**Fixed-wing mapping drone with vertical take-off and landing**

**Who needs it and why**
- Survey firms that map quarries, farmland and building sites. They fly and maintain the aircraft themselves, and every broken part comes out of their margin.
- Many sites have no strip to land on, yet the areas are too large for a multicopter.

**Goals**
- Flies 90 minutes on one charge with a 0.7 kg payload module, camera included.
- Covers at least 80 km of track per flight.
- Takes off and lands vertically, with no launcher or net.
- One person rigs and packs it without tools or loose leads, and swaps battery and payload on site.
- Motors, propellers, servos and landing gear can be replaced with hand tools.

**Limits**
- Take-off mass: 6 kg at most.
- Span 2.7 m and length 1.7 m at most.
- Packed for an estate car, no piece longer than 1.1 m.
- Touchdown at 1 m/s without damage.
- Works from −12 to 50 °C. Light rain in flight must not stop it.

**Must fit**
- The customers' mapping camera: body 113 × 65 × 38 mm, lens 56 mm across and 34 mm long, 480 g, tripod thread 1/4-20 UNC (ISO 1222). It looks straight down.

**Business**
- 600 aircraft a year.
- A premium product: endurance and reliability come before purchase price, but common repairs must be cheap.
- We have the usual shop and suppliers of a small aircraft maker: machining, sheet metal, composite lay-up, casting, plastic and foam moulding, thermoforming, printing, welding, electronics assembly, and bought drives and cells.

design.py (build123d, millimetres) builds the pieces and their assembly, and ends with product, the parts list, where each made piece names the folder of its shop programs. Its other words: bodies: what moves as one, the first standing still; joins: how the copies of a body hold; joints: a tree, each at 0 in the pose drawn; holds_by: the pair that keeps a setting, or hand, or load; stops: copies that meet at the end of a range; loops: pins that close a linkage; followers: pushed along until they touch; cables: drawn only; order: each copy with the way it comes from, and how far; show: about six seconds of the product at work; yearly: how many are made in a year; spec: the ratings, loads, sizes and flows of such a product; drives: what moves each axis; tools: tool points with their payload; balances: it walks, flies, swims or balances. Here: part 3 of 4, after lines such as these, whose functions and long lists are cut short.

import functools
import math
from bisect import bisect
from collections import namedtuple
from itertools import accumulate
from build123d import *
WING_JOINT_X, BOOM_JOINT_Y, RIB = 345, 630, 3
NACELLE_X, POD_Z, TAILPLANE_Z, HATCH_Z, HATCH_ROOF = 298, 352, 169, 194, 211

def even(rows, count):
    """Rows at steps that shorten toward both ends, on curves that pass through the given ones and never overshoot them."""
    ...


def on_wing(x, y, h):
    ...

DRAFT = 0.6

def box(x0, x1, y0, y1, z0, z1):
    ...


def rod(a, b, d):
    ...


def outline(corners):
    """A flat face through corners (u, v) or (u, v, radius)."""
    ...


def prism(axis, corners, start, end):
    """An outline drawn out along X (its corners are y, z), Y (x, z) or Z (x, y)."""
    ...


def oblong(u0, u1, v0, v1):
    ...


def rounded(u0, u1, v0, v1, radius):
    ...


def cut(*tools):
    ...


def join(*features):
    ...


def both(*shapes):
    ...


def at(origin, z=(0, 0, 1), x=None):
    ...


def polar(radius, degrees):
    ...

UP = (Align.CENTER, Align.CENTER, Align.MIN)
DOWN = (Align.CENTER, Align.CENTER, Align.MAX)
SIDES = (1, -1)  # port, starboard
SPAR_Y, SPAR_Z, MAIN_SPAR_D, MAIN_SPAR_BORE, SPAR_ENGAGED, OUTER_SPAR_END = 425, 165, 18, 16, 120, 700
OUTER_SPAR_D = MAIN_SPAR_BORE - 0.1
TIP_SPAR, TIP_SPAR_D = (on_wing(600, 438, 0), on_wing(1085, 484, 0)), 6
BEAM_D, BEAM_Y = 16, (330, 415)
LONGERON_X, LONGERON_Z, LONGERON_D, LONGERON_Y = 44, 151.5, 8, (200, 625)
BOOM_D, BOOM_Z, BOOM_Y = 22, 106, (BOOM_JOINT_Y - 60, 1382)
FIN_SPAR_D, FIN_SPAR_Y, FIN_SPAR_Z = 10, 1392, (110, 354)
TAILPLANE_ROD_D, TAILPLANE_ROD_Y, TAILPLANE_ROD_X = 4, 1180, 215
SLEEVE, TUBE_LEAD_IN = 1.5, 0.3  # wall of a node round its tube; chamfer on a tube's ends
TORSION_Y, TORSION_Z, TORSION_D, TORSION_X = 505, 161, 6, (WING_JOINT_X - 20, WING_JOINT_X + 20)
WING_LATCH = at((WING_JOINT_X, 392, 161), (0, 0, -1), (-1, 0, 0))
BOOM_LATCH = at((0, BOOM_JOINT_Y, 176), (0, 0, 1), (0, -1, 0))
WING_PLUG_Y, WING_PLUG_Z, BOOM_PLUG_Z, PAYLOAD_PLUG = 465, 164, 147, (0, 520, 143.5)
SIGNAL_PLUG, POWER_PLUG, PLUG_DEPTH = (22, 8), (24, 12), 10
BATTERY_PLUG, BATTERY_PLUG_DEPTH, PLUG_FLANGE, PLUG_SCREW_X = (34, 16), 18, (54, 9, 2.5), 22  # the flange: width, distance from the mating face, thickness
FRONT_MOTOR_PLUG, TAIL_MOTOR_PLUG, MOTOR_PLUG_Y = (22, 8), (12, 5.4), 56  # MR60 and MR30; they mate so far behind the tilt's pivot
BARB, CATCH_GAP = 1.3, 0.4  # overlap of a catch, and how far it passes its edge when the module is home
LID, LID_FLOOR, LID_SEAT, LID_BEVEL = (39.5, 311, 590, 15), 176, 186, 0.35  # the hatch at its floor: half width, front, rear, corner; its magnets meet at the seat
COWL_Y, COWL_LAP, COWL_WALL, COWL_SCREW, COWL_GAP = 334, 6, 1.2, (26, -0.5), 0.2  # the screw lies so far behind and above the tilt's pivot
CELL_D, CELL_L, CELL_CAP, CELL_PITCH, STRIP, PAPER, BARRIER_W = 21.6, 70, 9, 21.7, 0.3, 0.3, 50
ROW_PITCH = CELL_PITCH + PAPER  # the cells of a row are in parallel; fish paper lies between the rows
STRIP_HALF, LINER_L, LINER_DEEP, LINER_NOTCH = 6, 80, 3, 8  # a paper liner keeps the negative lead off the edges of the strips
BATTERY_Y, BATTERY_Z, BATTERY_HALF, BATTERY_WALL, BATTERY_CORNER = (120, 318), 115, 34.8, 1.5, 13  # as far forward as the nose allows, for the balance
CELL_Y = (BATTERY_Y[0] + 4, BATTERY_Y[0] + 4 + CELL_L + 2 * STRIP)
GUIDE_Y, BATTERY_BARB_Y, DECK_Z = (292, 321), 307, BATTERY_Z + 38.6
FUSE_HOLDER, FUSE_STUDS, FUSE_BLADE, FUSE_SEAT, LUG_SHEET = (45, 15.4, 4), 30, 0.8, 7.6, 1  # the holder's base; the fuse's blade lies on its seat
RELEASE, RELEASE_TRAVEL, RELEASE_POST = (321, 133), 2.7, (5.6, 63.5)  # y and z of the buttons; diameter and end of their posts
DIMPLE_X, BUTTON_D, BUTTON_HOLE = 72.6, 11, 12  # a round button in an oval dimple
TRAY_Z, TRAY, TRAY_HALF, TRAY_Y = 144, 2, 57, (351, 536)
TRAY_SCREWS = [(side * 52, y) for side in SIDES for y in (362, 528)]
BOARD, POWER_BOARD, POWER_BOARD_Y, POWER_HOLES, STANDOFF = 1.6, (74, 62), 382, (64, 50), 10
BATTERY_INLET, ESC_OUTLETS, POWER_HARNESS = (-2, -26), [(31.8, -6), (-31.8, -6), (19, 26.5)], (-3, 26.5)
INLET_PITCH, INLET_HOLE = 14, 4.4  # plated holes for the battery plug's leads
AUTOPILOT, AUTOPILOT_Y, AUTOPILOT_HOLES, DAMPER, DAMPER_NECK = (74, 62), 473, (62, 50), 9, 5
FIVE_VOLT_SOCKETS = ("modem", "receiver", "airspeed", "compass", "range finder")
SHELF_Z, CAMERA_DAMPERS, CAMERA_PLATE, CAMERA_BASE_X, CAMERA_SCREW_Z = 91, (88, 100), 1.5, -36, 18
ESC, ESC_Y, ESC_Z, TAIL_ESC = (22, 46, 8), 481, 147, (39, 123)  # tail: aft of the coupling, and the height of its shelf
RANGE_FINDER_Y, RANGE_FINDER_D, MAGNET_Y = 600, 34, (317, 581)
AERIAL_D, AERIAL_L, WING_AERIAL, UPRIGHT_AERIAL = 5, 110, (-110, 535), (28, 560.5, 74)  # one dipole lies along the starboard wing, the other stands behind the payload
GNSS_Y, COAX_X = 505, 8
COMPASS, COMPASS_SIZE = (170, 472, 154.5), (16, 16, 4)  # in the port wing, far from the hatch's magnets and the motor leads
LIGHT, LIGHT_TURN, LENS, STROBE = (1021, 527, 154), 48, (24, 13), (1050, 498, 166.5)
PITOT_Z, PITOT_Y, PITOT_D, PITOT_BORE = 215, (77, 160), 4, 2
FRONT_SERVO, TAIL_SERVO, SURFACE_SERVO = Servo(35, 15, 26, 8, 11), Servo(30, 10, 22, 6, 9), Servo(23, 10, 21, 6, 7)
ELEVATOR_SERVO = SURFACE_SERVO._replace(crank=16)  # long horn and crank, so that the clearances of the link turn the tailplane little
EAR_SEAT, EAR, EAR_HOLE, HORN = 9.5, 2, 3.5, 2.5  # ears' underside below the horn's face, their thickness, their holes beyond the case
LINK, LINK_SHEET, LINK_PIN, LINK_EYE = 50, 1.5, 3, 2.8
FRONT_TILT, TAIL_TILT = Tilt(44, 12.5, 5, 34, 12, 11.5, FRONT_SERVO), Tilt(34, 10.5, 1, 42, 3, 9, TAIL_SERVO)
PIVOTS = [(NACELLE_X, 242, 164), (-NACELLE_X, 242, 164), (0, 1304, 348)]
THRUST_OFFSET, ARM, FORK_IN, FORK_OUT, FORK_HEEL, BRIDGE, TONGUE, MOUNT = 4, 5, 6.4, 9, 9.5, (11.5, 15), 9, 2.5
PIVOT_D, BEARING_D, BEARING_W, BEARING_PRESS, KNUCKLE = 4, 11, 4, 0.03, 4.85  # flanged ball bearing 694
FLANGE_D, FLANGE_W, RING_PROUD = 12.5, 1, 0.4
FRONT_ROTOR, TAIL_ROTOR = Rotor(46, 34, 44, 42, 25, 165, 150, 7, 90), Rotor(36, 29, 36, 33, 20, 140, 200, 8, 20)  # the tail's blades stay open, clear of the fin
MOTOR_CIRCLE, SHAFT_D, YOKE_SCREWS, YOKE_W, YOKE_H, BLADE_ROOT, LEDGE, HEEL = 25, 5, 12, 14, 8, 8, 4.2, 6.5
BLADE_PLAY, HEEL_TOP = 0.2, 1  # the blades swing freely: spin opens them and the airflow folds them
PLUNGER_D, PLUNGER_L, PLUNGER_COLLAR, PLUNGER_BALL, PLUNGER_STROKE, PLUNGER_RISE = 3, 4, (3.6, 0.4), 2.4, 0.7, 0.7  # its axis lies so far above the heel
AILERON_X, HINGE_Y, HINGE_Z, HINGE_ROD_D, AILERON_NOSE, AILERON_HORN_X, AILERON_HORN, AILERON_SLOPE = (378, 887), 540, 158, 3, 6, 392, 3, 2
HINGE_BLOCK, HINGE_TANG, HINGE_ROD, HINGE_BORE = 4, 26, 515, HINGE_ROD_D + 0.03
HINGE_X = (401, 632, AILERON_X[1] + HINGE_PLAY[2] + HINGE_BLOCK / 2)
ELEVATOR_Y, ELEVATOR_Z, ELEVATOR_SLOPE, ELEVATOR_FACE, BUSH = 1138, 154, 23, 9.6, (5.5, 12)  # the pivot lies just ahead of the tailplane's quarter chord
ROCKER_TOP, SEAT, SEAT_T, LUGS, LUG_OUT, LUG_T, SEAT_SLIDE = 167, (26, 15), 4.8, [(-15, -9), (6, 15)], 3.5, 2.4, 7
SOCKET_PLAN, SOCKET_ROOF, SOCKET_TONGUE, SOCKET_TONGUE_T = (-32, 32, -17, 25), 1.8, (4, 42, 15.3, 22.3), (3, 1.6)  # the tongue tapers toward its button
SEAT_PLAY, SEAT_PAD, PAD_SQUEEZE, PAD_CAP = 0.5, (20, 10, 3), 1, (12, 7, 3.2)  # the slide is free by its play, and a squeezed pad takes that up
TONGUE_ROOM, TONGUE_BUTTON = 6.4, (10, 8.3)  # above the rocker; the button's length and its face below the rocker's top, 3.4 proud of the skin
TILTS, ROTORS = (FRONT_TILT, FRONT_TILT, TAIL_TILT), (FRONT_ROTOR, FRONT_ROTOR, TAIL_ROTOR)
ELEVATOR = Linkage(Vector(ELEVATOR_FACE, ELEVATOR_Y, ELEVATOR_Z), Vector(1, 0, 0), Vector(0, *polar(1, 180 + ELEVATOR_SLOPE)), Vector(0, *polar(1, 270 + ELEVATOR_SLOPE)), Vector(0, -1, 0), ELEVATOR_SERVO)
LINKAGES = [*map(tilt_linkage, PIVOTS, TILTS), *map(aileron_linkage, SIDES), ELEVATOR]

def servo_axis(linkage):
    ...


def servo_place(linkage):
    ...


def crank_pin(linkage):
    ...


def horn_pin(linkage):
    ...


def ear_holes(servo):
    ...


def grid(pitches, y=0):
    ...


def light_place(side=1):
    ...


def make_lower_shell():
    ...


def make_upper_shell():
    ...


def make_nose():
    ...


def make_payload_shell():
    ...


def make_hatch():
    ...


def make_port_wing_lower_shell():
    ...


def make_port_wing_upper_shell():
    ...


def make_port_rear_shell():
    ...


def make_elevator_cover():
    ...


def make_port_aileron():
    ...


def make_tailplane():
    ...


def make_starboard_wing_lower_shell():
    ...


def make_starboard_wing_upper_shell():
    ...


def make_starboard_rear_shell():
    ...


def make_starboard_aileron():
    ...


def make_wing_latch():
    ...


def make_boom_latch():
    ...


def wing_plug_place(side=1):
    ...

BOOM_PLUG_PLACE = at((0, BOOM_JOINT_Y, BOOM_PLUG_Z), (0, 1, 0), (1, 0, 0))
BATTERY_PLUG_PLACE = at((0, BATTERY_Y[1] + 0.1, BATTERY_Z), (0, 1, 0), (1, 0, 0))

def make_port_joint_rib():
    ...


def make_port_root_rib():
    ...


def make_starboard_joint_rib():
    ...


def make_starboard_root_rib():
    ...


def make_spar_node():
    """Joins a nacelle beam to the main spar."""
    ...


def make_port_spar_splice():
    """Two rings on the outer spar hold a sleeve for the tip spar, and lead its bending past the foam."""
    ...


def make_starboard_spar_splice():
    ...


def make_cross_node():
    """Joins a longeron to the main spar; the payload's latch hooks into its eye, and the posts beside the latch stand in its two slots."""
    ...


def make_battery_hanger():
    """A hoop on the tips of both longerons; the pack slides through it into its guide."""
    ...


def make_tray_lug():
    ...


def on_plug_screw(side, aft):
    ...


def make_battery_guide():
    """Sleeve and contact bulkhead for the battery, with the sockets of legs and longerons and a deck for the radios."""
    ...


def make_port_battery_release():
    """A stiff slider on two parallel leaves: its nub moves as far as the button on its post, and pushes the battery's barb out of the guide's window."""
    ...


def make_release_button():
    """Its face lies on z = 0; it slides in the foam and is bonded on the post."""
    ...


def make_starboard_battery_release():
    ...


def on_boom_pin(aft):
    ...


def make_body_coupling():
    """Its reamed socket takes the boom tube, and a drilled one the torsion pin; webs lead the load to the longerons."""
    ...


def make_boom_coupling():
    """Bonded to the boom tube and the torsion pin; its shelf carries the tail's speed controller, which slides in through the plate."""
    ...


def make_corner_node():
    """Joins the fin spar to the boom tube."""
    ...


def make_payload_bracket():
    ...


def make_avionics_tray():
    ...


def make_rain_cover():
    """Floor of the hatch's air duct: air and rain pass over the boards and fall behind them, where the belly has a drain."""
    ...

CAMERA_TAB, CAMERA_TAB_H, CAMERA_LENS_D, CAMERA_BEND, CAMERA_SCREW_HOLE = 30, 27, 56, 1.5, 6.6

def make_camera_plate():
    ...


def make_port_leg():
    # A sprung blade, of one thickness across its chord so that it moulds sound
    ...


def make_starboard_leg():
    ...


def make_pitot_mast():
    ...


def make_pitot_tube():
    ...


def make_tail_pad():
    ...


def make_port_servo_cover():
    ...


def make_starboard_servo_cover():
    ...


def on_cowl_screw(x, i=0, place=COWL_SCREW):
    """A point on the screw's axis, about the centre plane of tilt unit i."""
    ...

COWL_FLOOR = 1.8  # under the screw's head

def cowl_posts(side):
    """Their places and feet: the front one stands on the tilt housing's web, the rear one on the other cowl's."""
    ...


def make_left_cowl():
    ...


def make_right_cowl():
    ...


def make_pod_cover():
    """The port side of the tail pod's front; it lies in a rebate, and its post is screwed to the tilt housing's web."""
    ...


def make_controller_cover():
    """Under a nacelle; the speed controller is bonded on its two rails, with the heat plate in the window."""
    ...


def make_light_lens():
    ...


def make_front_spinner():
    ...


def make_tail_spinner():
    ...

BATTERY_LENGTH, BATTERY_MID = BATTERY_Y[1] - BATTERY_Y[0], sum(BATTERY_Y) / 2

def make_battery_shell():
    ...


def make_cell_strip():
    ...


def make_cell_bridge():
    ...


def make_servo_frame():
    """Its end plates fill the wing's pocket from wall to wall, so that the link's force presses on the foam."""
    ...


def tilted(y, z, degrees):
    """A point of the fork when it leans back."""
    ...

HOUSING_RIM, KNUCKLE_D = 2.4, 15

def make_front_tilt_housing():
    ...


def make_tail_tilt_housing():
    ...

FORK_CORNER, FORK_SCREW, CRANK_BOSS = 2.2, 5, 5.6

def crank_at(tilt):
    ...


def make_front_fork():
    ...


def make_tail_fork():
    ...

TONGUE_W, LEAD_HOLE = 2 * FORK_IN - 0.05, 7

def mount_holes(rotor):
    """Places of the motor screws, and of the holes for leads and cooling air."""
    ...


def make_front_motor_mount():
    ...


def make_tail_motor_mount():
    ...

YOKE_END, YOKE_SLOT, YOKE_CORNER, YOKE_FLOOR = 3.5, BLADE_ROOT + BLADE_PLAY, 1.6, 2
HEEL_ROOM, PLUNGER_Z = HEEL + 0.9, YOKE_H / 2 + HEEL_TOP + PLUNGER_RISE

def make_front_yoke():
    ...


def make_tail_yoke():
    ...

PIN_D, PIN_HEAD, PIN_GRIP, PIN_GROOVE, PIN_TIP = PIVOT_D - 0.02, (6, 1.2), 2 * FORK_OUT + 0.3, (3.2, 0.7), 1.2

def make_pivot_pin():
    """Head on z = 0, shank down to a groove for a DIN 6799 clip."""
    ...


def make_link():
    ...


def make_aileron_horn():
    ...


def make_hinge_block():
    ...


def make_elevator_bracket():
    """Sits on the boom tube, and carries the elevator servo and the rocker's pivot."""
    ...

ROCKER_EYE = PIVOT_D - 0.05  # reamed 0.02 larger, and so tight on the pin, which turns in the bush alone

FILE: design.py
def make_tailplane_rocker():
    """Rocks on the elevator's pivot; the lips of the tailplane's socket slide under its four lugs."""
    top, (_, crank_y, crank_z), (half, reach) = ROCKER_TOP - ELEVATOR_Z, ELEVATOR.crank * ELEVATOR_SERVO.crank, SEAT
    under, lug = top - SEAT_T, top - LUG_T
    with BuildPart() as rocker:
        join(box(-half, half, -reach, reach, under, top))
        cut(*both(prism("Z", rounded(FORK_OUT + 3, half - 4, 6 - reach, reach - 6, 2), under, top)))
        join(*both(*[prism("X", [(y0, top), (y0, lug + 0.5), (y0 + 1.2, lug), (y1, lug), (y1, top)], half - 1, half + LUG_OUT) for y0, y1 in LUGS]))
        join(prism("X", [(-9, under + 1), (-4.5, -4.5, 4), (crank_y - 2.6, crank_z - 2.6, 2.5), (crank_y + 2.9, crank_z - 2.6, 2.5), (9, under + 1)], FORK_IN, FORK_OUT))  # cheek and crank
        join(prism("X", [(-9, under + 1), (-4.5, -4.5, 4), (4.5, -4.5, 4), (9, under + 1)], -FORK_OUT, -FORK_IN))
        join(rod((FORK_IN, crank_y, crank_z), (ELEVATOR_FACE, crank_y, crank_z), 6.6))
        cut(rod((-10, 0, 0), (10, 0, 0), ROCKER_EYE), rod((0, crank_y, crank_z), (10, crank_y, crank_z), 3))  # for an M2 heat-set insert
    return rocker.part


def make_tailplane_socket():
    """The rocker's top is z = 0; a pad in the roof draws the lips up against its lugs. The barb of a sprung tongue drops behind the rocker; a button under the tailplane lifts it."""
    (half, reach), (root, tip, front, rear), (thick, thin), (button, face) = SEAT, SOCKET_TONGUE, SOCKET_TONGUE_T, TONGUE_BUTTON
    (pad_x, pad_y, pad_t), (cap_x, cap_y, cap_z) = SEAT_PAD, PAD_CAP
    side, first, last = half + LUG_OUT + 0.3, -reach - 0.2, reach + SEAT_SLIDE + 0.4
    with BuildPart() as socket:
        join(box(*SOCKET_PLAN, -SEAT_T, SOCKET_ROOF), box(-cap_x, cap_x, -cap_y, cap_y, 0, cap_z))
        cut(box(-half - 0.3, half + 0.3, first, last, -SEAT_T, 0), box(-side, side, first, last, -LUG_T, SEAT_PLAY))
        cut(*[box(-side, side, y0 + SEAT_SLIDE - 0.4, y1 + SEAT_SLIDE + 0.4, -SEAT_T, 0) for y0, y1 in LUGS])  # the lugs enter here
        cut(box(root, tip, front - 0.6, rear + 0.6, -SEAT_T, SOCKET_ROOF), box(-pad_x / 2 - 0.3, pad_x / 2 + 0.3, -pad_y / 2 - 0.3, pad_y / 2 + 0.3, 0, pad_t - PAD_SQUEEZE))
        join(prism("Y", [(-root, SEAT_PLAY), (half - 2, SEAT_PLAY), (half - 2, -BARB), (half + LUG_OUT, -BARB), (half + LUG_OUT, -0.5), (tip - button, -0.5), (tip - button, -face, 1.5),
                         (tip, -face, 1.5), (tip, thin), (half - 6, thick + SEAT_PLAY), (-root, thick + SEAT_PLAY)], front, rear))
    return socket.part


# ---------------------------------------------------------------- circuit boards, bare
def board(size, holes, hole_d, leads=()):
    with BuildPart() as laminate:
        with BuildSketch():
            RectangleRounded(*size, 3)
            with Locations(*grid(holes)):
                Circle(hole_d / 2, mode=Mode.SUBTRACT)
            for place in leads:
                with Locations(place):
                    Circle(INLET_HOLE / 2, mode=Mode.SUBTRACT)
        extrude(amount=BOARD)
    return laminate.part


def make_power_board():
    return board(POWER_BOARD, POWER_HOLES, 3.2, [(BATTERY_INLET[0] + side * INLET_PITCH / 2, BATTERY_INLET[1]) for side in SIDES])


def socket_series(name):
    """JST XH brings the supply, ZH gives out 5 V and PH 7.4 V, so that no lead fits a socket of the other rail."""
    return "XH" if name == "power" else "ZH" if name in FIVE_VOLT_SOCKETS else "PH"


def make_autopilot_board():
    return board(AUTOPILOT, AUTOPILOT_HOLES, DAMPER_NECK)


LIGHT_BOARD = (34, 14, 1)


def make_light_board():
    with BuildPart() as laminate:
        with BuildSketch():
            RectangleRounded(*LIGHT_BOARD[:2], 3)
        extrude(amount=LIGHT_BOARD[2])
    return laminate.part


# ---------------------------------------------------------------- bought pieces
def round_bar(d, bore, length, lead_in=0):
    with BuildPart() as tube:
        Cylinder(d / 2, length, align=UP)
        if lead_in:
            chamfer(tube.edges().filter_by(GeomType.CIRCLE), lead_in)
        if bore:
            Cylinder(bore / 2, length, align=UP, mode=Mode.SUBTRACT)
    return tube.part


def make_cell():
    """The positive cap points up."""
    with BuildPart() as cell:
        Cylinder(CELL_D / 2, CELL_L - PAPER, align=UP)
        Cylinder(CELL_CAP / 2, CELL_L, align=UP)
    return cell.part


def make_cell_insulator():
    """Covers the rims of the cans round the positive caps of one row."""
    with BuildPart() as rings:
        with BuildSketch():
            Rectangle(2 * CELL_PITCH, 2 * STRIP_HALF)
            with GridLocations(CELL_PITCH, 0, 3, 1):
                Circle(CELL_D / 2 - 0.1)
                Circle(CELL_CAP / 2 + 0.5, mode=Mode.SUBTRACT)
        extrude(amount=PAPER)
    return rings.part


def make_cell_barrier():
    with BuildPart() as barrier:
        Box(BARRIER_W, 2 * CELL_L, PAPER)
    return barrier.part


def screw(d, length, head_d, head_h, key, dome=False):
    with BuildPart() as part:
        Cylinder(head_d / 2, head_h, align=UP)
        chamfer(part.edges().sort_by(Axis.Z)[-1], 0.7 * head_h if dome else 0.08 * head_h)
        Cylinder(d / 2, length, align=DOWN)
        chamfer(part.edges().sort_by(Axis.Z)[0], 0.12 * d)
        with BuildSketch(Plane.XY.offset(head_h)):
            RegularPolygon(key / 2, 6, major_radius=False)
        extrude(amount=-0.55 * head_h, mode=Mode.SUBTRACT)
    return part.part


def tapping_screw(d, length, head_d, head_h):
    with BuildPart() as part:
        Cylinder(head_d / 2, head_h, align=UP)
        chamfer(part.edges().sort_by(Axis.Z)[-1], 0.4 * head_h)
        Cylinder(d / 2, length - 0.8 * d, align=DOWN)
        with Locations((0, 0, 0.8 * d - length)):
            Cone(0.1 * d, d / 2, 0.8 * d, align=DOWN)
        with Locations((0, 0, head_h)):
            for turn in (0, 90):
                Box(0.5 * head_d, 0.12 * head_d, 0.5 * head_h, rotation=(0, 0, turn), align=DOWN, mode=Mode.SUBTRACT)
    return part.part


LINK_SHOULDER, LINK_THREAD = LINK_SHEET + 0.2, 2.4
BLADE_SHOULDER, BLADE_THREAD = YOKE_W, 3.8  # the shoulder lies in both cheeks of the yoke, and a lock nut seats on its end


def shoulder_screw(length, threaded):
    """The shoulder's end lies on z = 0, the M2 thread below it."""
    with BuildPart() as part:
        Cylinder(LINK_PIN / 2 - 0.015, length, align=UP)
        Cylinder(1, threaded, align=DOWN)
        with Locations((0, 0, length)):
            Cylinder(2.4, 1.6, align=UP)
        with BuildSketch(Plane.XY.offset(length + 1.6)):
            RegularPolygon(0.75, 6, major_radius=False)
        extrude(amount=-1.1, mode=Mode.SUBTRACT)
    return part.part


def make_insert():
    with BuildPart() as insert:
        Cylinder(1.5, 3, align=DOWN)
        Hole(1)
    return insert.part


def make_e_clip():
    with BuildPart() as clip:
        with BuildSketch():
            Circle(3.5)
            Circle(PIN_GROOVE[0] / 2, mode=Mode.SUBTRACT)
            Rectangle(5, 2.7, align=(Align.MIN, Align.CENTER), mode=Mode.SUBTRACT)
        extrude(amount=0.6)
    return clip.part


def make_bearing_outer_ring():
    """The flange's underside lies on z = 0."""
    with BuildPart() as ring:
        Cylinder(FLANGE_D / 2, FLANGE_W, align=UP)
        Cylinder(BEARING_D / 2, BEARING_W - FLANGE_W, align=DOWN)
        Hole(2.85)
    return ring.part


def make_bearing_inner_ring():
    with BuildPart() as ring:
        with Locations((0, 0, FLANGE_W - BEARING_W / 2)):
            Cylinder(2.8, BEARING_W + 2 * RING_PROUD)
        Hole(PIVOT_D / 2)
    return ring.part


def servo_case(servo):
    """The origin lies on the output's axis, in the outer face of the horn; the long end points along X."""
    (near, far), top, half = ear_holes(servo), -HORN - 0.5, servo.width / 2
    with BuildPart() as case:
        join(prism("Z", rounded(-servo.nose, servo.length - servo.nose, -half, half, 1), top - servo.height, top))
        join(prism("Z", rounded(near - 2.5, far + 2.5, -half + 0.5, half - 0.5, 1), -EAR_SEAT, EAR - EAR_SEAT))
        cut(rod((0, 0, top - 5), (0, 0, 0), 5), *[rod((x, 0, -12), (x, 0, 0), 2.4) for x in (near, far)])
    return case.part


def servo_output(servo):
    # Output shaft with its aluminium horn; the 25-tooth spline between them is left out
    with BuildPart() as output:
        with BuildSketch():
            Circle(4)
            with Locations((servo.crank / 2, 0)):
                SlotCenterToCenter(servo.crank, 5.4)
            with Locations((servo.crank, 0)):
                Circle(1, mode=Mode.SUBTRACT)
        extrude(amount=-HORN)
        Cylinder(2.47, HORN + 5.4, align=DOWN)
        with BuildSketch():
            RegularPolygon(1, 6, major_radius=False)
        extrude(amount=-1.2, mode=Mode.SUBTRACT)
    return output.part


def motor_base(rotor):
    with BuildPart() as base:
        Cylinder(rotor.d / 2, 9.5, align=UP)
        with Locations((0, 0, 4.5)):
            Cylinder(rotor.d / 2 - 1.2, 6, align=UP, mode=Mode.SUBTRACT)
        with Locations((0, 0, 6)):
            with PolarLocations(rotor.d / 2, 4, start_angle=45):
                Box(6, 0.3 * rotor.d, 3, mode=Mode.SUBTRACT)  # cooling windows
        Cylinder(6, rotor.height - 3, align=UP)  # bearing tube
        Hole(SHAFT_D / 2 + 0.02)
        Cylinder(4.2, 1.6, align=UP, mode=Mode.SUBTRACT)
        screws, vents = mount_holes(rotor)
        cut(*[rod((*place, 0), (*place, 4.5), 3) for place in screws], *[rod((*place, 0), (*place, 4.5), 6) for place in vents])
    return base.part


def motor_windings(rotor):
    with BuildPart() as stator:
        with BuildSketch(Plane.XY.offset(11)):
            Circle(rotor.d / 2 - 3)
            with PolarLocations(rotor.d / 2 - 3, 12):
                Rectangle(0.36 * rotor.d, 1.2, mode=Mode.SUBTRACT)
            Circle(6, mode=Mode.SUBTRACT)
        extrude(amount=rotor.height - 16)
    return stator.part


def shaft_top(rotor):
    return rotor.height + 1 + rotor.spinner - 6


def motor_bell(rotor):
    r, h = rotor.d / 2, rotor.height
    with BuildPart() as bell:
        with BuildSketch(Plane.XZ):
            add(outline([(0, 0.6), (3.8, 0.6), (3.8, 1.55), (SHAFT_D / 2, 1.55), (SHAFT_D / 2, h - 2.9), (r - 1, h - 2.9), (r - 1, 10), (r, 10), (r, h - 1), (r - 1, h),
                         (9.5, h), (9.5, rotor.seat), (SHAFT_D / 2 - 0.01, rotor.seat), (SHAFT_D / 2 - 0.01, shaft_top(rotor)), (0, shaft_top(rotor))]))
        revolve(axis=Axis.Z)
        with Locations((0, 0, 11)):
            with PolarLocations(r - 1.7, 14):
                Box(1.7, 0.15 * rotor.d, h - 16, align=UP)  # magnets
        cut(*[rod((*polar(r / 2 + 4.7, 60 * k), h - 4), (*polar(r / 2 + 4.7, 60 * k), h + 1), 0.5 * r - 4.5) for k in range(6)])
        cut(*[rod((side * YOKE_SCREWS / 2, 0, rotor.seat - 6), (side * YOKE_SCREWS / 2, 0, rotor.seat), 3) for side in SIDES], rod((0, 0, shaft_top(rotor) - 7.5), (0, 0, shaft_top(rotor)), 3))
    return bell.part


BLADE = [(0.035, 6.4, 5, 0), (0.12, 16, 4.4, 0.55), (0.25, 27, 3.4, 1), (0.43, 30, 2.7, 1), (0.66, 25, 2, 1), (0.88, 16, 1.3, 1), (1, 5, 0.8, 1)]  # share of the length, chord, thickness, share of the lift
CAMBER = 0.04


@functools.cache
def blade(rotor, hand):
    """A folding blade about its pin: 8 mm root, 3 mm pin. hand: 1 turns anticlockwise seen from above."""
    half, length, sections = BLADE_ROOT / 2, rotor.radius - rotor.pin, []
    for x, chord, thick, lift in even([(share * length, *rest) for share, *rest in BLADE], 14):
        angle = min(math.degrees(math.atan(rotor.pitch / (2 * math.pi * (rotor.pin + x)))), 26) * lift
        ring = [Vector(0, chord / 2 * u, thick / 2 * v + CAMBER * lift * chord * (0.5 - u * u)).rotate(Axis.X, hand * angle) + (x, 0, rotor.lift * lift) for u, v in (polar(1, 30 * k + 75) for k in range(12))]
        sections.append(Wire([Edge.make_spline(ring, periodic=True, parameters=list(range(13)))]))
    with BuildPart() as part:
        add(Solid.make_loft(sections))
        join(prism("Y", [(-3, -3, 2.9), (5.6, -3), (5.6, 3), (-3, 3, 2.9)], -half, half))
        low, high = (tilted(-LEDGE, z - YOKE_H / 2, -rotor.fold) for z in (0, YOKE_FLOOR))  # this face meets the yoke's ledge
        lug = [low, high, (high[0], 0), (low[0] + 2, 0), (low[0] + 2, low[1])] if rotor.fold < 90 else oblong(1, 5, -LEDGE, 0)
        join(box(-HEEL, 0, -2.2, 2.2, YOKE_FLOOR - YOKE_H / 2, HEEL_TOP), prism("Y", lug, -2.2, 2.2))  # stops: open, folded
        cut(rod((0, -5, 0), (0, 5, 0), LINK_PIN + 0.02))
    return part.part


def make_plunger_body():
    """A smooth ball plunger to press in, GN 614; the underside of its collar lies on z = 0."""
    collar_d, collar = PLUNGER_COLLAR
    with BuildPart() as plunger:
        Cylinder(collar_d / 2, collar, align=UP)
        Cylinder(PLUNGER_D / 2 + 0.01, PLUNGER_L - collar, align=DOWN)
        with Locations((0, 0, collar)):
            Hole(PLUNGER_BALL / 2 + 0.03, PLUNGER_L - 0.4)
        with Locations((0, 0, collar)):
            Cylinder(PLUNGER_BALL / 2 + 0.1, 0.1, align=DOWN)  # rolled in, keeps the ball
            Hole(PLUNGER_BALL / 2 - 0.05, 0.1)
    return plunger.part


def make_plunger_ball():
    with BuildPart() as ball:
        Sphere(PLUNGER_BALL / 2)
    return ball.part


def connector(size, pins, pin_d, male, depth=PLUG_DEPTH):
    """Mating face on z = 0: the socket lies below, the plug above with its pins and key reaching down."""
    with BuildPart() as part:
        Box(*size, depth, align=UP if male else DOWN)
        with GridLocations(size[0] / (pins + 0.5), 0, pins, 1):
            Cylinder(pin_d / 2, 0.6 * depth, align=DOWN, mode=Mode.ADD if male else Mode.SUBTRACT)
        with Locations((size[0] / (2 * pins + 1) * (pins % 2), size[1] / 2 - 0.9)):
            Box(2, 0.8, 3, align=DOWN, mode=Mode.ADD if male else Mode.SUBTRACT)
    return part.part


def make_battery_plug():
    width, seat, thick = PLUG_FLANGE
    with BuildPart() as plug:
        add(connector(BATTERY_PLUG, 2, 7, True, BATTERY_PLUG_DEPTH))
        with BuildSketch(Plane.XY.offset(seat)):
            SlotOverall(width, 10)
            with GridLocations(2 * PLUG_SCREW_X, 0, 2, 1):
                Circle(1.6, mode=Mode.SUBTRACT)
        extrude(amount=thick)
    return plug.part


def module(width, length, height):
    with BuildPart() as part:
        with BuildSketch():
            RectangleRounded(width, length, 1.5)
        extrude(amount=height)
    return part.part


def make_speed_controller():
    """The finned heat plate stands below z = 0."""
    with BuildPart() as part:
        add(module(*ESC))
        with GridLocations(3.2, 0, 5, 1):
            Box(1.6, 35, 3, align=DOWN)
    return part.part


def make_range_finder():
    with BuildPart() as part:
        with BuildSketch(Plane.XZ):
            with BuildLine():
                ThreePointArc((0, 0), (10, 1.8), (RANGE_FINDER_D / 2, 7))
                Polyline((RANGE_FINDER_D / 2, 7), (RANGE_FINDER_D / 2, 26), (0, 26), (0, 0))
            make_face()
        revolve(axis=Axis.Z)
    return part.part


def make_strobe():
    with BuildPart() as part:
        Cylinder(7, 7.5, align=UP)
        fillet(part.edges().sort_by(Axis.Z)[-1], 5.5)
    return part.part


def make_camera():
    """The front of the body lies on z = 0, the lens below it."""
    with BuildPart() as camera:
        with Locations((CAMERA_BASE_X, 0, 0)):
            Box(65, 113, 38, align=(Align.MIN, Align.CENTER, Align.MIN))
        fillet(camera.edges(), 3)
        Cylinder(CAMERA_LENS_D / 2, 34, align=DOWN)
        z = CAMERA_SCREW_Z - CAMERA_PLATE
        cut(rod((0, 0, -35), (0, 0, -31), 44), rod((CAMERA_BASE_X, 0, z), (CAMERA_BASE_X + 6.5, 0, z), 6.35))  # 1/4-20 UNC socket, ISO 1222
    return camera.part


def make_damper():
    """A rubber ball between two plates; z = 0 is the top of the lower one."""
    with BuildPart() as damper:
        with BuildSketch(Plane.XZ):
            neck, top = DAMPER_NECK / 2, DAMPER + BOARD
            add(outline([(1, -3.5), (2.4, -3.5), (3.2, -TRAY), (neck, -TRAY), (neck, 0), (4, 0), (5.5, DAMPER / 2, 4), (4, DAMPER), (neck, DAMPER), (neck, top), (3.2, top), (2.4, top + 1.5), (1, top + 1.5)]))
        revolve(axis=Axis.Z)
    return damper.part


def make_lead_bush():
    """Lines the motor mount's hole for the leads; its flange lies below z = 0."""
    with BuildPart() as bush:
        Cylinder(LEAD_HOLE / 2 + 0.1, MOUNT - 0.1, align=UP)
        Cylinder(LEAD_HOLE / 2 + 0.8, 0.8, align=DOWN)
        Hole(LEAD_HOLE / 2 - 0.8)
    return bush.part


def make_standoff():
    with BuildPart() as standoff:
        with BuildSketch():
            RegularPolygon(2.75, 6, major_radius=False)
            Circle(1.5, mode=Mode.SUBTRACT)
        extrude(amount=STANDOFF)
    return standoff.part


def make_pack_fuse():
    """A MIDI fuse, ISO 8820-5; the underside of its blade lies on z = 0."""
    with BuildPart() as fuse:
        with BuildSketch():
            RectangleRounded(41, 12, 2)
            with GridLocations(FUSE_STUDS, 0, 2, 1):
                Circle(2.6, mode=Mode.SUBTRACT)
        extrude(amount=FUSE_BLADE)
        with Locations((0, 0, FUSE_BLADE / 2)):
            Box(16, 12, 7.6)
    return fuse.part


STUD_TOP, FUSE_COVER_WALL, FUSE_BEAD = 17, 1.2, (1.1, 2.1, 0.5)  # the cover's bead: from, to, how far it stands in


def make_fuse_holder():
    """Two M5 studs for a MIDI fuse, ISO 8820-5, and a groove in each side for the cover."""
    (length, width, height), (low, high, deep) = FUSE_HOLDER, FUSE_BEAD
    with BuildPart() as holder:
        Box(length, width, height, align=UP)
        with GridLocations(FUSE_STUDS, 0, 2, 1):
            Cylinder(5.5, FUSE_SEAT, align=UP)
            Cylinder(2.5, STUD_TOP, align=UP)
        with Locations(*[(0, side * width / 2, (low + high) / 2) for side in SIDES]):
            Box(20, 2 * deep, high - low + 0.2, mode=Mode.SUBTRACT)
    return holder.part


def make_fuse_cover():
    (length, width, _), (low, high, deep), wall = FUSE_HOLDER, FUSE_BEAD, FUSE_COVER_WALL
    x, y = length / 2 + 0.05, width / 2 + 0.05
    with BuildPart() as cover:
        join(prism("Z", rounded(-x - wall, x + wall, -y - wall, y + wall, wall), low, STUD_TOP + 1 + wall))
        cut(box(-x, x, -y, y, 0, STUD_TOP + 1), *both(box(FUSE_STUDS / 2 - 3.5, FUSE_STUDS / 2 + 3.5, -y - 2, 0, 0, FUSE_SEAT + FUSE_BLADE + LUG_SHEET + 0.3)))
        bead = prism("X", [(y, low), (y - deep, high - 0.2), (y - deep, high), (y, high)], -9, 9)
        join(bead, bead.mirror(Plane.XZ))
    return cover.part


LUG_BARREL = (9.5, 21, 7)  # from, to, diameter with its sleeve


def make_ring_lug():
    near, far, d = LUG_BARREL
    with BuildPart() as lug:
        with BuildSketch():
            Circle(5)
            Rectangle(6, near, align=(Align.CENTER, Align.MAX))
            Circle(2.65, mode=Mode.SUBTRACT)
        extrude(amount=LUG_SHEET)
        join(rod((0, -near, LUG_SHEET / 2), (0, -far, LUG_SHEET / 2), d))
    return lug.part


def lock_nut(d, flats, hexagon_h, collar_d, height):
    with BuildPart() as nut:
        with BuildSketch():
            RegularPolygon(flats / 2, 6, major_radius=False)
        extrude(amount=hexagon_h)
        Cylinder(collar_d / 2, height, align=UP)
        Hole(d / 2)
    return nut.part


def make_seat_pad():
    """At its free thickness, below z = 0."""
    with BuildPart() as pad:
        Box(*SEAT_PAD, align=DOWN)
    return pad.part


def make_bridge_insulator():
    """Notched down to the bridge's edge where the negative lead passes."""
    with BuildPart() as paper:
        Box(2 * CELL_PITCH + 16, ROW_PITCH + 16, PAPER, align=UP)
        with Locations((CELL_PITCH / 2, -ROW_PITCH / 2 - STRIP_HALF - LINER_NOTCH / 2)):
            Box(LINER_NOTCH, LINER_NOTCH, PAPER, align=UP, mode=Mode.SUBTRACT)
    return paper.part


def cell_groove(inset):
    """The room between two cells, above the edges of their strips; the cells' axes lie on z = 0."""
    cells = [rod((side * CELL_PITCH / 2, 1, 0), (side * CELL_PITCH / 2, -LINER_L - 1, 0), CELL_D + 2 * inset) for side in SIDES]
    return box(-CELL_PITCH / 2, CELL_PITCH / 2, -LINER_L, 0, STRIP_HALF + inset, STRIP_HALF + LINER_DEEP).cut(*cells)


def make_lead_liner():
    with BuildPart() as liner:
        join(cell_groove(0))
        cut(cell_groove(PAPER))
    return liner.part


# ---------------------------------------------------------------- places
X, Y, Z = Vector(1, 0, 0), Vector(0, 1, 0), Vector(0, 0, 1)
MOUNTS = [Pos(Vector(pivot) + (0, THRUST_OFFSET, tilt.rise)) for pivot, tilt in zip(PIVOTS, TILTS)]
MOTORS = [mount * Pos(0, 0, MOUNT) for mount in MOUNTS]
YOKES = [motor * Pos(0, 0, rotor.seat) for motor, rotor in zip(MOTORS, ROTORS)]
SPINNERS = [motor * Pos(0, 0, rotor.height + 1) for motor, rotor in zip(MOTORS, ROTORS)]
BLADES = [place * Rot(0, 0, turn) * Pos(rotor.pin, 0, YOKE_H / 2) for place, rotor in zip(YOKES, ROTORS) for turn in (0, 180)]
PLUNGERS = [place * at((-HEEL_ROOM, 0, HEEL_TOP + PLUNGER_RISE), X) for place in BLADES]
BALL_SEAT = HEEL_ROOM - HEEL - math.sqrt((PLUNGER_BALL / 2) ** 2 - PLUNGER_RISE ** 2)  # the ball touches the heel's edge
PINS = [*map(Vector, PIVOTS), Vector(0, ELEVATOR_Y, ELEVATOR_Z)]
BEARINGS = [at(Vector(pivot) + X * side * KNUCKLE, X * side) for pivot in PIVOTS for side in SIDES]
SERVOS = [servo_place(linkage) for linkage in LINKAGES]
HORNS = [at(servo_axis(linkage), linkage.normal, linkage.crank) for linkage in LINKAGES]
ROWS = (-1, 0, 1)
CELL_GROUPS = [at((0, y + CELL_L * (row == 0), BATTERY_Z + row * ROW_PITCH), Y if row else -Y, X) for y in CELL_Y for row in ROWS]  # the middle row's positive caps point forward
CELLS = [place * Pos(i * CELL_PITCH, 0, 0) for place in CELL_GROUPS for i in (-1, 0, 1)]
CELL_END_Y = CELL_Y[1] + CELL_L
TRAY_TOP, CAMERA_PLATE_Z = TRAY_Z + TRAY, SHELF_Z + DAMPER
SIGNAL_PLUGS = [*map(wing_plug_place, SIDES), at(PAYLOAD_PLUG, -Z, X)]
DECK = Pos(0, GUIDE_Y[1], DECK_Z) * Rot(DRAFT, 0, 0)
ESC_SHELF = Pos(0, BOOM_JOINT_Y + RIB, TAIL_ESC[1]) * Rot(-DRAFT, 0, 0)
LATCHES = [WING_LATCH, at((-WING_JOINT_X, *tuple(WING_LATCH.position)[1:]), -Z, X)]
BMS_Y, BMS_Z, BMS_L = 276, BATTERY_Z + BATTERY_PLUG[1] / 2, 38  # it lies on the battery socket
FUSE = Pos(0, 303, BATTERY_Z - BATTERY_HALF + BATTERY_WALL - 0.15)
STUDS = [FUSE * Pos(side * FUSE_STUDS / 2, 0, FUSE_SEAT + FUSE_BLADE) for side in SIDES]
# The front motors' plugs lie under their tilt housings, the tail motor's on top of its own
MOTOR_PLUGS = [at(Vector(pivot) + (0, MOTOR_PLUG_Y, -KNUCKLE_D / 2 - FRONT_MOTOR_PLUG[1] / 2), -Y, X) for pivot in PIVOTS[:2]]
MOTOR_PLUGS += [at((0, PIVOTS[2][1] + MOTOR_PLUG_Y, servo_axis(LINKAGES[2]).Z + TAIL_SERVO.width / 2 + 3 + TAIL_MOTOR_PLUG[1] / 2), -Y, X)]


def strip_place(y, row):
    return at((0, y, BATTERY_Z + row * ROW_PITCH), Y, X)


if __name__ == "__main__":
    pivot_pin, link, e_clip, damper = make_pivot_pin(), make_link(), make_e_clip(), make_damper()
    outer_ring, inner_ring = make_bearing_outer_ring(), make_bearing_inner_ring()
    m3x6_button, m3x8_button = screw(3, 6, 5.7, 1.65, 2, True), screw(3, 8, 5.7, 1.65, 2, True)
    m3x8, m3x12, link_screw, blade_screw = screw(3, 8, 5.5, 3, 2.5), screw(3, 12, 5.5, 3, 2.5), shoulder_screw(LINK_SHOULDER, LINK_THREAD), shoulder_screw(BLADE_SHOULDER, BLADE_THREAD)
    blade_nut, fuse_nut = lock_nut(2, 4, 1.6, 3.8, 2.2), lock_nut(5, 8, 4.7, 7.2, 6.2)
    servo_screw, tray_screw, cowl_screw = tapping_screw(2.2, 6.5, 4.2, 1.8), tapping_screw(2.9, 9.5, 5.5, 2.4), tapping_screw(2.9, 13, 5.5, 2.4)
    cell, magnet, hinge_block_piece, tray_lug, cell_strip_piece = make_cell(), round_bar(8, 0, 3), make_hinge_block(), make_tray_lug(), make_cell_strip()
    assembly = Compound(children=[
        Location() * make_lower_shell(),  # Lower body shell-1
        Location() * make_upper_shell(),  # Upper body shell-1
        Location() * make_hatch(),  # Avionics hatch-1
        Pos(0, 0, HATCH_Z) * make_rain_cover(),  # Rain cover-1
        Location() * make_nose(),  # Nose-1
        Location() * make_payload_shell(),  # Payload shell-1
        Location() * make_port_wing_lower_shell(),  # Port wing lower shell-1
        Location() * make_port_wing_upper_shell(),  # Port wing upper shell-1
        Location() * make_starboard_wing_lower_shell(),  # Starboard wing lower shell-1
        Location() * make_starboard_wing_upper_shell(),  # Starboard wing upper shell-1
        Location() * make_port_aileron(),  # Port aileron-1
        Location() * make_starboard_aileron(),  # Starboard aileron-1
        Location() * make_port_rear_shell(),  # Port rear shell-1
        Location() * make_starboard_rear_shell(),  # Starboard rear shell-1
        Location() * make_elevator_cover(),  # Elevator cover-1
        Location() * make_pod_cover(),  # Pod cover-1
        at(on_cowl_screw(TAIL_TILT.face - EAR_SEAT + COWL_FLOOR, 2), X) * servo_screw,  # Pod cover screw-1
        *[Pos(side * NACELLE_X, 0, 0) * make_left_cowl() for side in SIDES],  # Left cowl
        *[Pos(side * NACELLE_X, 0, 0) * make_right_cowl() for side in SIDES],  # Right cowl
        *[at(on_cowl_screw(side * NACELLE_X + foot - COWL_FLOOR, 0, place), -X) * cowl_screw for side in SIDES for place, foot in cowl_posts(-1)],  # Cowl screw
        *[Pos(side * NACELLE_X, 0, 0) * make_controller_cover() for side in SIDES],  # Controller cover
        Location() * make_tailplane(),  # Tailplane-1
        Location() * make_port_leg(),  # Port leg-1
        Location() * make_starboard_leg(),  # Starboard leg-1
        Location() * make_pitot_mast(),  # Pitot mast-1
        at((0, PITOT_Y[0], PITOT_Z), Y) * make_pitot_tube(),  # Pitot tube-1
        Pos(0, 0, -COWL_GAP) * make_tail_pad(),  # Tail pad-1
        Location() * make_port_servo_cover(),  # Port servo cover-1
        Location() * make_starboard_servo_cover(),  # Starboard servo cover-1
        light_place(1) * make_light_lens(),  # Red lens-1
        light_place(-1) * make_light_lens(),  # Green lens-1
        light_place(1) * make_light_board(),  # Red light board-1
        light_place(-1) * make_light_board(),  # Green light board-1
        *[Pos(side * STROBE[0], *STROBE[1:]) * make_strobe() for side in SIDES],  # Strobe
        Pos(0, RANGE_FINDER_Y, 61) * make_range_finder(),  # Range finder-1
        at((-WING_JOINT_X + 0.5, SPAR_Y, SPAR_Z), X) * round_bar(MAIN_SPAR_D, MAIN_SPAR_BORE, 2 * WING_JOINT_X - 1, TUBE_LEAD_IN),  # Main spar-1
        *[at((side * (WING_JOINT_X - SPAR_ENGAGED), SPAR_Y, SPAR_Z), X * side) * round_bar(OUTER_SPAR_D, 14, OUTER_SPAR_END - WING_JOINT_X + SPAR_ENGAGED, 0.5) for side in SIDES],  # Outer spar
        *[at((side * TIP_SPAR[0].X, TIP_SPAR[0].Y, TIP_SPAR[0].Z), Vector(side * (run := TIP_SPAR[1] - TIP_SPAR[0]).X, run.Y, run.Z)) * round_bar(TIP_SPAR_D, 4, 487, TUBE_LEAD_IN) for side in SIDES],  # Tip spar
        *[at((side * TORSION_X[0], TORSION_Y, TORSION_Z), X * side) * round_bar(TORSION_D, 0, TORSION_X[1] - TORSION_X[0], 1) for side in SIDES],  # Torsion pin
        at(on_boom_pin(TORSION_X[0] - WING_JOINT_X), Y) * round_bar(TORSION_D, 0, TORSION_X[1] - TORSION_X[0], 1),  # Torsion pin-3
        *[at((side * NACELLE_X, BEAM_Y[0], SPAR_Z), Y) * round_bar(BEAM_D, 14, BEAM_Y[1] - BEAM_Y[0], TUBE_LEAD_IN) for side in SIDES],  # Nacelle beam
        *[at((side * LONGERON_X, LONGERON_Y[0], LONGERON_Z), Y) * round_bar(LONGERON_D, 6, LONGERON_Y[1] - LONGERON_Y[0], TUBE_LEAD_IN) for side in SIDES],  # Longeron
        at((0, BOOM_Y[0], BOOM_Z), Y) * round_bar(BOOM_D, 20, BOOM_Y[1] - BOOM_Y[0], TUBE_LEAD_IN),  # Boom tube-1
        Pos(0, FIN_SPAR_Y, FIN_SPAR_Z[0]) * round_bar(FIN_SPAR_D, 8, FIN_SPAR_Z[1] - FIN_SPAR_Z[0], TUBE_LEAD_IN),  # Fin spar-1
        at((-TAILPLANE_ROD_X, TAILPLANE_ROD_Y, TAILPLANE_Z + 1), X) * round_bar(TAILPLANE_ROD_D, 0, 2 * TAILPLANE_ROD_X),  # Tailplane rod-1
        *[at((side * AILERON_X[0], HINGE_Y, HINGE_Z), X * side) * round_bar(HINGE_ROD_D, 0, HINGE_ROD, TUBE_LEAD_IN) for side in SIDES],  # Hinge rod
        *[Pos(side * NACELLE_X, SPAR_Y, SPAR_Z) * make_spar_node() for side in SIDES],  # Spar node
        *[at((side * LONGERON_X, SPAR_Y, LONGERON_Z), Z, X * side) * make_cross_node() for side in SIDES],  # Cross node
        *[at((math.copysign(LONGERON_X, x), y, LONGERON_Z), Z, X * x) * tray_lug for x, y in TRAY_SCREWS],  # Tray lug

        Location() * make_port_spar_splice(),  # Port spar splice-1
        Location() * make_starboard_spar_splice(),  # Starboard spar splice-1
        Location() * make_battery_hanger(),  # Battery hanger-1
        Location() * make_battery_guide(),  # Battery guide-1
        Location() * make_port_battery_release(),  # Port battery release-1
        Location() * make_starboard_battery_release(),  # Starboard battery release-1
        *[at((side * (DIMPLE_X - 0.2), *RELEASE), X * -side) * make_release_button() for side in SIDES],  # Release button
        *[place * make_wing_latch() for place in LATCHES],  # Wing latch
        BOOM_LATCH * make_boom_latch(),  # Boom latch-1
        Location() * make_body_coupling(),  # Body coupling-1
        Location() * make_boom_coupling(),  # Boom coupling-1
        Pos(0, FIN_SPAR_Y, BOOM_Z) * make_corner_node(),  # Corner node-1
        Location() * make_port_joint_rib(),  # Port joint rib-1
        Location() * make_starboard_joint_rib(),  # Starboard joint rib-1
        Location() * make_port_root_rib(),  # Port root rib-1
        Location() * make_starboard_root_rib(),  # Starboard root rib-1
        *[Pos(pivot) * make_front_tilt_housing() for pivot in PIVOTS[:2]],  # Front tilt housing
        Pos(PIVOTS[2]) * make_tail_tilt_housing(),  # Tail tilt housing-1
        *[Pos(pivot) * make_front_fork() for pivot in PIVOTS[:2]],  # Front fork
        Pos(PIVOTS[2]) * make_tail_fork(),  # Tail fork-1
        *[place * outer_ring for place in BEARINGS],  # Bearing outer ring
        *[place * inner_ring for place in BEARINGS],  # Bearing inner ring
        *[at(pivot + X * FORK_OUT, X) * pivot_pin for pivot in PINS],  # Pivot pin
        *[at(pivot - X * (PIN_GRIP - FORK_OUT + 0.05), -X, Z) * e_clip for pivot in PINS],  # E-clip
        *[place * servo_case(FRONT_SERVO) for place in SERVOS[:2]],  # Front servo case
        *[place * servo_output(FRONT_SERVO) for place in HORNS[:2]],  # Front servo output
        SERVOS[2] * servo_case(TAIL_SERVO),  # Tail servo case-1
        HORNS[2] * servo_output(TAIL_SERVO),  # Tail servo output-1
        *[place * servo_case(SURFACE_SERVO) for place in SERVOS[3:]],  # Surface servo case
        *[place * servo_output(SURFACE_SERVO) for place in HORNS[3:5]],  # Surface servo output
        HORNS[5] * servo_output(ELEVATOR_SERVO),  # Elevator servo output-1
        *[place * Pos(x, 0, EAR - EAR_SEAT) * servo_screw for place, linkage in zip(SERVOS, LINKAGES) for x in ear_holes(linkage.servo)],  # Servo screw
        *[at(crank_pin(linkage) + linkage.normal * 0.1, linkage.normal, linkage.run) * link for linkage in LINKAGES],  # Link
        *[at(pin(linkage), linkage.normal) * link_screw for linkage in LINKAGES for pin in (crank_pin, horn_pin)],  # Link screw
        *[place * make_front_motor_mount() for place in MOUNTS[:2]],  # Front motor mount
        MOUNTS[2] * make_tail_motor_mount(),  # Tail motor mount-1
        *[place * at((side * FORK_OUT, -THRUST_OFFSET, -FORK_SCREW), X * side) * m3x8_button for place in MOUNTS for side in SIDES],  # Mount screw, thread lock
        *[place * at((*hole, 0), -Z) * m3x6_button for place, rotor in zip(MOUNTS, ROTORS) for hole in mount_holes(rotor)[0]],  # Motor screw, thread lock
        *[place * Pos(*mount_holes(rotor)[1][1]) * make_lead_bush() for place, rotor in zip(MOUNTS, ROTORS)],  # Lead bush
        *[place * motor_base(FRONT_ROTOR) for place in MOTORS[:2]],  # Front motor base
        *[place * motor_windings(FRONT_ROTOR) for place in MOTORS[:2]],  # Front motor stator
        *[place * motor_bell(FRONT_ROTOR) for place in MOTORS[:2]],  # Front motor bell
        MOTORS[2] * motor_base(TAIL_ROTOR),  # Tail motor base-1
        MOTORS[2] * motor_windings(TAIL_ROTOR),  # Tail motor stator-1
        MOTORS[2] * motor_bell(TAIL_ROTOR),  # Tail motor bell-1
        *[place * make_front_yoke() for place in YOKES[:2]],  # Front yoke
        YOKES[2] * make_tail_yoke(),  # Tail yoke-1
        *[place * Pos(side * YOKE_SCREWS / 2, 0, YOKE_H) * m3x12 for place in YOKES for side in SIDES],  # Yoke screw, thread lock
        *[place * blade(FRONT_ROTOR, -1) for place in BLADES[:2]],  # Port propeller blade
        *[place * blade(FRONT_ROTOR, 1) for place in BLADES[2:4]],  # Starboard propeller blade
        *[place * blade(TAIL_ROTOR, 1) for place in BLADES[4:]],  # Tail propeller blade
        *[place * at((0, -YOKE_W / 2, 0), Y) * blade_screw for place in BLADES],  # Blade screw, thread lock
        *[place * at((0, -YOKE_W / 2, 0), -Y) * blade_nut for place in BLADES],  # Blade nut
        *[place * make_plunger_body() for place in PLUNGERS],  # Plunger body
        *[place * Pos(0, 0, BALL_SEAT) * make_plunger_ball() for place in PLUNGERS],  # Plunger ball
        *[place * make_front_spinner() for place in SPINNERS[:2]],  # Front spinner
        SPINNERS[2] * make_tail_spinner(),  # Tail spinner-1
        *[place * Pos(0, 0, rotor.spinner - 3.5) * m3x8 for place, rotor in zip(SPINNERS, ROTORS)],  # Spinner screw, thread lock
        *[place * make_servo_frame() for place in SERVOS[3:5]],  # Servo frame
        *[at((x, HINGE_Y, HINGE_Z), X, Y) * make_aileron_horn() for x in (AILERON_HORN_X, -AILERON_HORN_X - AILERON_HORN)],  # Aileron horn
        *[Pos(side * x, HINGE_Y, HINGE_Z) * hinge_block_piece for side in SIDES for x in HINGE_X],  # Hinge block
        Location() * make_elevator_bracket(),  # Elevator bracket-1
        Pos(PINS[3]) * make_tailplane_rocker(),  # Tailplane rocker-1
        at(PINS[3] - X * BUSH[1] / 2, X) * round_bar(BUSH[0], PIVOT_D + 0.03, BUSH[1]),  # Pivot bush-1
        at(crank_pin(ELEVATOR), X) * make_insert(),  # Threaded insert-1
        Pos(0, ELEVATOR_Y, ROCKER_TOP) * make_tailplane_socket(),  # Tailplane socket-1
        Pos(0, ELEVATOR_Y, ROCKER_TOP + SEAT_PAD[2] - PAD_SQUEEZE) * make_seat_pad(),  # Seat pad-1
        *[at((0, BATTERY_MID, BATTERY_Z), Z * side, X * side) * make_battery_shell() for side in SIDES],  # Battery shell
        *[place * cell for place in CELLS],  # Cell
        *[strip_place(y, row) * cell_strip_piece for y, row in [*[(CELL_Y[1] - k * STRIP, row) for k in (2, 1) for row in ROWS], (CELL_Y[0] - STRIP, 1), (CELL_END_Y, -1)]],  # Cell strip
        *[place * Pos(0, 0, CELL_L - PAPER) * make_cell_insulator() for place in CELL_GROUPS],  # Cell insulator
        *[Pos(0, CELL_Y[1] - STRIP, BATTERY_Z + row * ROW_PITCH) * make_cell_barrier() for row in (-0.5, 0.5)],  # Cell barrier
        *[strip_place(y, row) * make_cell_bridge() for y, row in ((CELL_Y[0] - STRIP, -0.5), (CELL_END_Y, 0.5))],  # Cell bridge
        strip_place(CELL_END_Y + STRIP, 0.5) * make_bridge_insulator(),  # Bridge insulator-1
        Pos(CELL_PITCH / 2, CELL_END_Y + 2, BATTERY_Z + ROW_PITCH) * make_lead_liner(),  # Lead liner-1
        at((0, BMS_Y, BMS_Z + 4), Y, X) * module(2 * (BATTERY_HALF - BATTERY_WALL), 8, BMS_L),  # Battery management board-1
        FUSE * make_fuse_holder(),  # Fuse holder-1
        FUSE * Pos(0, 0, FUSE_SEAT) * make_pack_fuse(),  # Pack fuse-1
        *[place * make_ring_lug() for place in STUDS],  # Ring lug
        *[place * Pos(0, 0, LUG_SHEET) * fuse_nut for place in STUDS],  # Fuse nut
        FUSE * make_fuse_cover(),  # Fuse cover-1
        BATTERY_PLUG_PLACE * connector(BATTERY_PLUG, 2, 7, False, BATTERY_PLUG_DEPTH),  # Battery socket-1
        BATTERY_PLUG_PLACE * make_battery_plug(),  # Battery plug-1
        *[at(on_plug_screw(side, sum(PLUG_FLANGE[1:])), Y) * tray_screw for side in SIDES],  # Plug screw
        BOOM_PLUG_PLACE * connector(POWER_PLUG, 4, 3.5, False),  # Power socket-1
        BOOM_PLUG_PLACE * connector(POWER_PLUG, 4, 3.5, True),  # Power plug-1
        *[place * connector(FRONT_MOTOR_PLUG, 3, 3.5, False) for place in MOTOR_PLUGS[:2]],  # Front motor socket
        *[place * connector(FRONT_MOTOR_PLUG, 3, 3.5, True) for place in MOTOR_PLUGS[:2]],  # Front motor plug
        MOTOR_PLUGS[2] * connector(TAIL_MOTOR_PLUG, 3, 2, False),  # Tail motor socket-1
        MOTOR_PLUGS[2] * connector(TAIL_MOTOR_PLUG, 3, 2, True),  # Tail motor plug-1
        *[place * connector(SIGNAL_PLUG, 6, 1.5, False) for place in SIGNAL_PLUGS],  # Signal socket
        *[place * connector(SIGNAL_PLUG, 6, 1.5, True) for place in SIGNAL_PLUGS],  # Signal plug
        *[Pos(place) * make_speed_controller() for place in ((NACELLE_X, ESC_Y, ESC_Z), (-NACELLE_X, ESC_Y, ESC_Z))],  # Speed controller
        ESC_SHELF * at((0, TAIL_ESC[0], ESC[2]), -Z, X) * make_speed_controller(),  # Speed controller-3
        Pos(0, 0, TRAY_Z) * make_avionics_tray(),  # Avionics tray-1
        *[at((x, y, TRAY_Z), -Z) * tray_screw for x, y in TRAY_SCREWS],  # Tray screw
        *[Pos(x, y, TRAY_TOP) * make_standoff() for x, y in grid(POWER_HOLES, POWER_BOARD_Y)],  # Standoff
        Pos(0, POWER_BOARD_Y, TRAY_TOP + STANDOFF) * make_power_board(),  # Power board-1
        *[at((x, y, z), way) * m3x6_button for z, way in ((TRAY_Z, -Z), (TRAY_TOP + STANDOFF + BOARD, Z)) for x, y in grid(POWER_HOLES, POWER_BOARD_Y)],  # Board screw, nylon patch
        Pos(0, AUTOPILOT_Y, TRAY_TOP + DAMPER) * make_autopilot_board(),  # Autopilot board-1
        *[Pos(x, y, z) * damper for z, holes in ((TRAY_TOP, grid(AUTOPILOT_HOLES, AUTOPILOT_Y)), (SHELF_Z, grid(CAMERA_DAMPERS, SPAR_Y))) for x, y in holes],  # Damper
        DECK * Pos(-17, -26, 0) * module(30, 50, 7),  # Radio modem-1
        DECK * Pos(17, -15, 0) * module(30, 28, 7),  # GNSS receiver-1
        DECK * Pos(12, -42, 0) * module(20, 18, 9),  # Airspeed sensor-1
        Pos(0, GNSS_Y, HATCH_ROOF - 8) * module(35, 35, 8),  # GNSS antenna-1
        Pos(COMPASS) * module(*COMPASS_SIZE),  # Compass-1
        at(on_wing(*WING_AERIAL, 0), -X) * round_bar(AERIAL_D, 0, AERIAL_L),  # Radio antenna-1
        Pos(UPRIGHT_AERIAL) * round_bar(AERIAL_D, 0, AERIAL_L),  # Radio antenna-2
        *[Pos(0, y, z) * magnet for z in (LID_SEAT - 3, LID_SEAT) for y in MAGNET_Y],  # Magnet
        *[at((0, SPAR_Y, 0), Z, X * side) * make_payload_bracket() for side in SIDES],  # Payload bracket
        Pos(0, SPAR_Y, CAMERA_PLATE_Z) * make_camera_plate(),  # Camera plate-1
        Pos(0, SPAR_Y, CAMERA_PLATE_Z + CAMERA_PLATE) * make_camera(),  # Camera-1
        at((CAMERA_BASE_X - CAMERA_PLATE, SPAR_Y, CAMERA_PLATE_Z + CAMERA_SCREW_Z), -X) * screw(6.35, 6.35, 11, 3.3, 4, True),  # Camera screw-1
    ])


# ---------------------------------------------------------------- the product
WHITE, BLACK, WHITE_FOAM = "#f1efe9 plastic", "#1b1b1d plastic", "#f4f2ed plastic"
MOUNT_SCREW, MOTOR_SCREW, YOKE_SCREW, BLADE_SCREW, SPINNER_SCREW = (f"{name} screw, thread lock" for name in ("Mount", "Motor", "Yoke", "Blade", "Spinner"))
BOARD_SCREW = "Board screw, nylon patch"
HANDS, UNITS = ("Port", "Starboard"), ("port", "starboard", "tail")
SURFACES = ("port aileron", "starboard aileron", "elevator")
CRANKS = [*(f"{unit} cradle" for unit in UNITS), *SURFACES]
AXES = [*(f"{unit} tilt" for unit in UNITS), *SURFACES]
RANGES = [*([-tilt.back, 90] for tilt in TILTS), [-20, 20], [-20, 20], [-15, 15]]


def made(material, finish, *names, **more):
    return {name: {"folder": name.lower().replace(" ", "_"), "material": material, "finish": finish, **more} for name in names}


def bought(name, material, finish, grams, **more):
    return {"bought": name, "material": material, "finish": finish, "grams": grams, **more}


def carbon(name, grams):
    return bought(name, "carbon fibre", "#202022 plastic", grams)


def thread(d, a, b, male=False):
    return {"male": male, "d": d, "pitch": {2: 0.4, 3: 0.5, 5: 0.8, 6.35: 1.27}[d], "from": list(a), "to": list(b)}


def servo_pieces(name, servo, rating, grams, case=None):
    sold = f"digital servo {servo.length} x {servo.width} x {servo.height + 3}, metal gears 300:1, magnetic position encoder, plug-in lead, 7.4 V, {rating} N m"
    return {f"{case or name} servo case": bought(sold, "aluminium", "black anodised", grams - 2),
            f"{name} servo output": bought(sold, "aluminium", "red anodised", 2, threads=[thread(2, (servo.crank, 0, 0), (servo.crank, 0, -HORN))])}


def drive_pieces(name, rotor, tilt, sold, grams):
    top, (y, z) = shaft_top(rotor), crank_at(tilt)
    bell = [*(thread(3, (side * YOKE_SCREWS / 2, 0, rotor.seat), (side * YOKE_SCREWS / 2, 0, rotor.seat - 6)) for side in SIDES), thread(3, (0, 0, top), (0, 0, top - 7.5))]
    return {f"{name} motor base": bought(sold, "aluminium", "black anodised", round(0.16 * grams), threads=[thread(3, (*hole, 0), (*hole, 4.5)) for hole in mount_holes(rotor)[0]]),
            f"{name} motor stator": bought(sold, "copper on silicon steel", "copper", round(0.46 * grams)),
            f"{name} motor bell": bought(sold, "aluminium and steel", "black anodised", round(0.38 * grams), threads=bell),
            **made("aluminium 7075-T6", "black anodised", f"{name} fork", threads=[thread(2, (tilt.face, y, z), (FORK_IN, y, z))]),
            **made("aluminium 6061-T6", "black anodised", f"{name} motor mount", threads=[thread(3, (-FORK_IN, -THRUST_OFFSET, -FORK_SCREW), (FORK_IN, -THRUST_OFFSET, -FORK_SCREW))]),
            **made("aluminium 7075-T6", "black anodised", f"{name} yoke"), **made("PA6", BLACK, f"{name} spinner"), **made("PA6-GF30", BLACK, f"{name} tilt housing")}


def n(name, *numbers):
    """The copies of a piece, by their numbers."""
    return [f"{name}-{number}" for number in numbers]


def pair(name, i):
    return n(name, 2 * i + 1, 2 * i + 2)


def own(kind, i):
    """The copy of a drive piece on rotor unit i."""
    return f"Front {kind}-{i + 1}" if i < 2 else f"Tail {kind}-1"


def servo_part(kind, i):
    if (kind, i) == ("output", 5):
        return "Elevator servo output-1"
    return own(f"servo {kind}", i) if i < 3 else f"Surface servo {kind}-{i - 2}"


def blades(i):
    return n(f"{UNITS[i].title()} propeller blade", 1, 2)


def motor_parts(i):
    return [own(f"motor {kind}", i) for kind in ("base", "stator", "bell")]


def motor_screws(i):
    return n(MOTOR_SCREW, *range(4 * i + 1, 4 * i + 5))


def hinge_blocks(i):
    return n("Hinge block", *range(3 * i + 1, 3 * i + 4))


def joined(how, first, *others):
    return [[first, other, how] for other in others]


def put(copies, way=None, travel=40):
    return {"put": [copies] if isinstance(copies, str) else list(copies), **({"from": list(way), "travel": travel} if way else {})}


def group(name, *steps):
    return {"group": name, "steps": list(steps)}
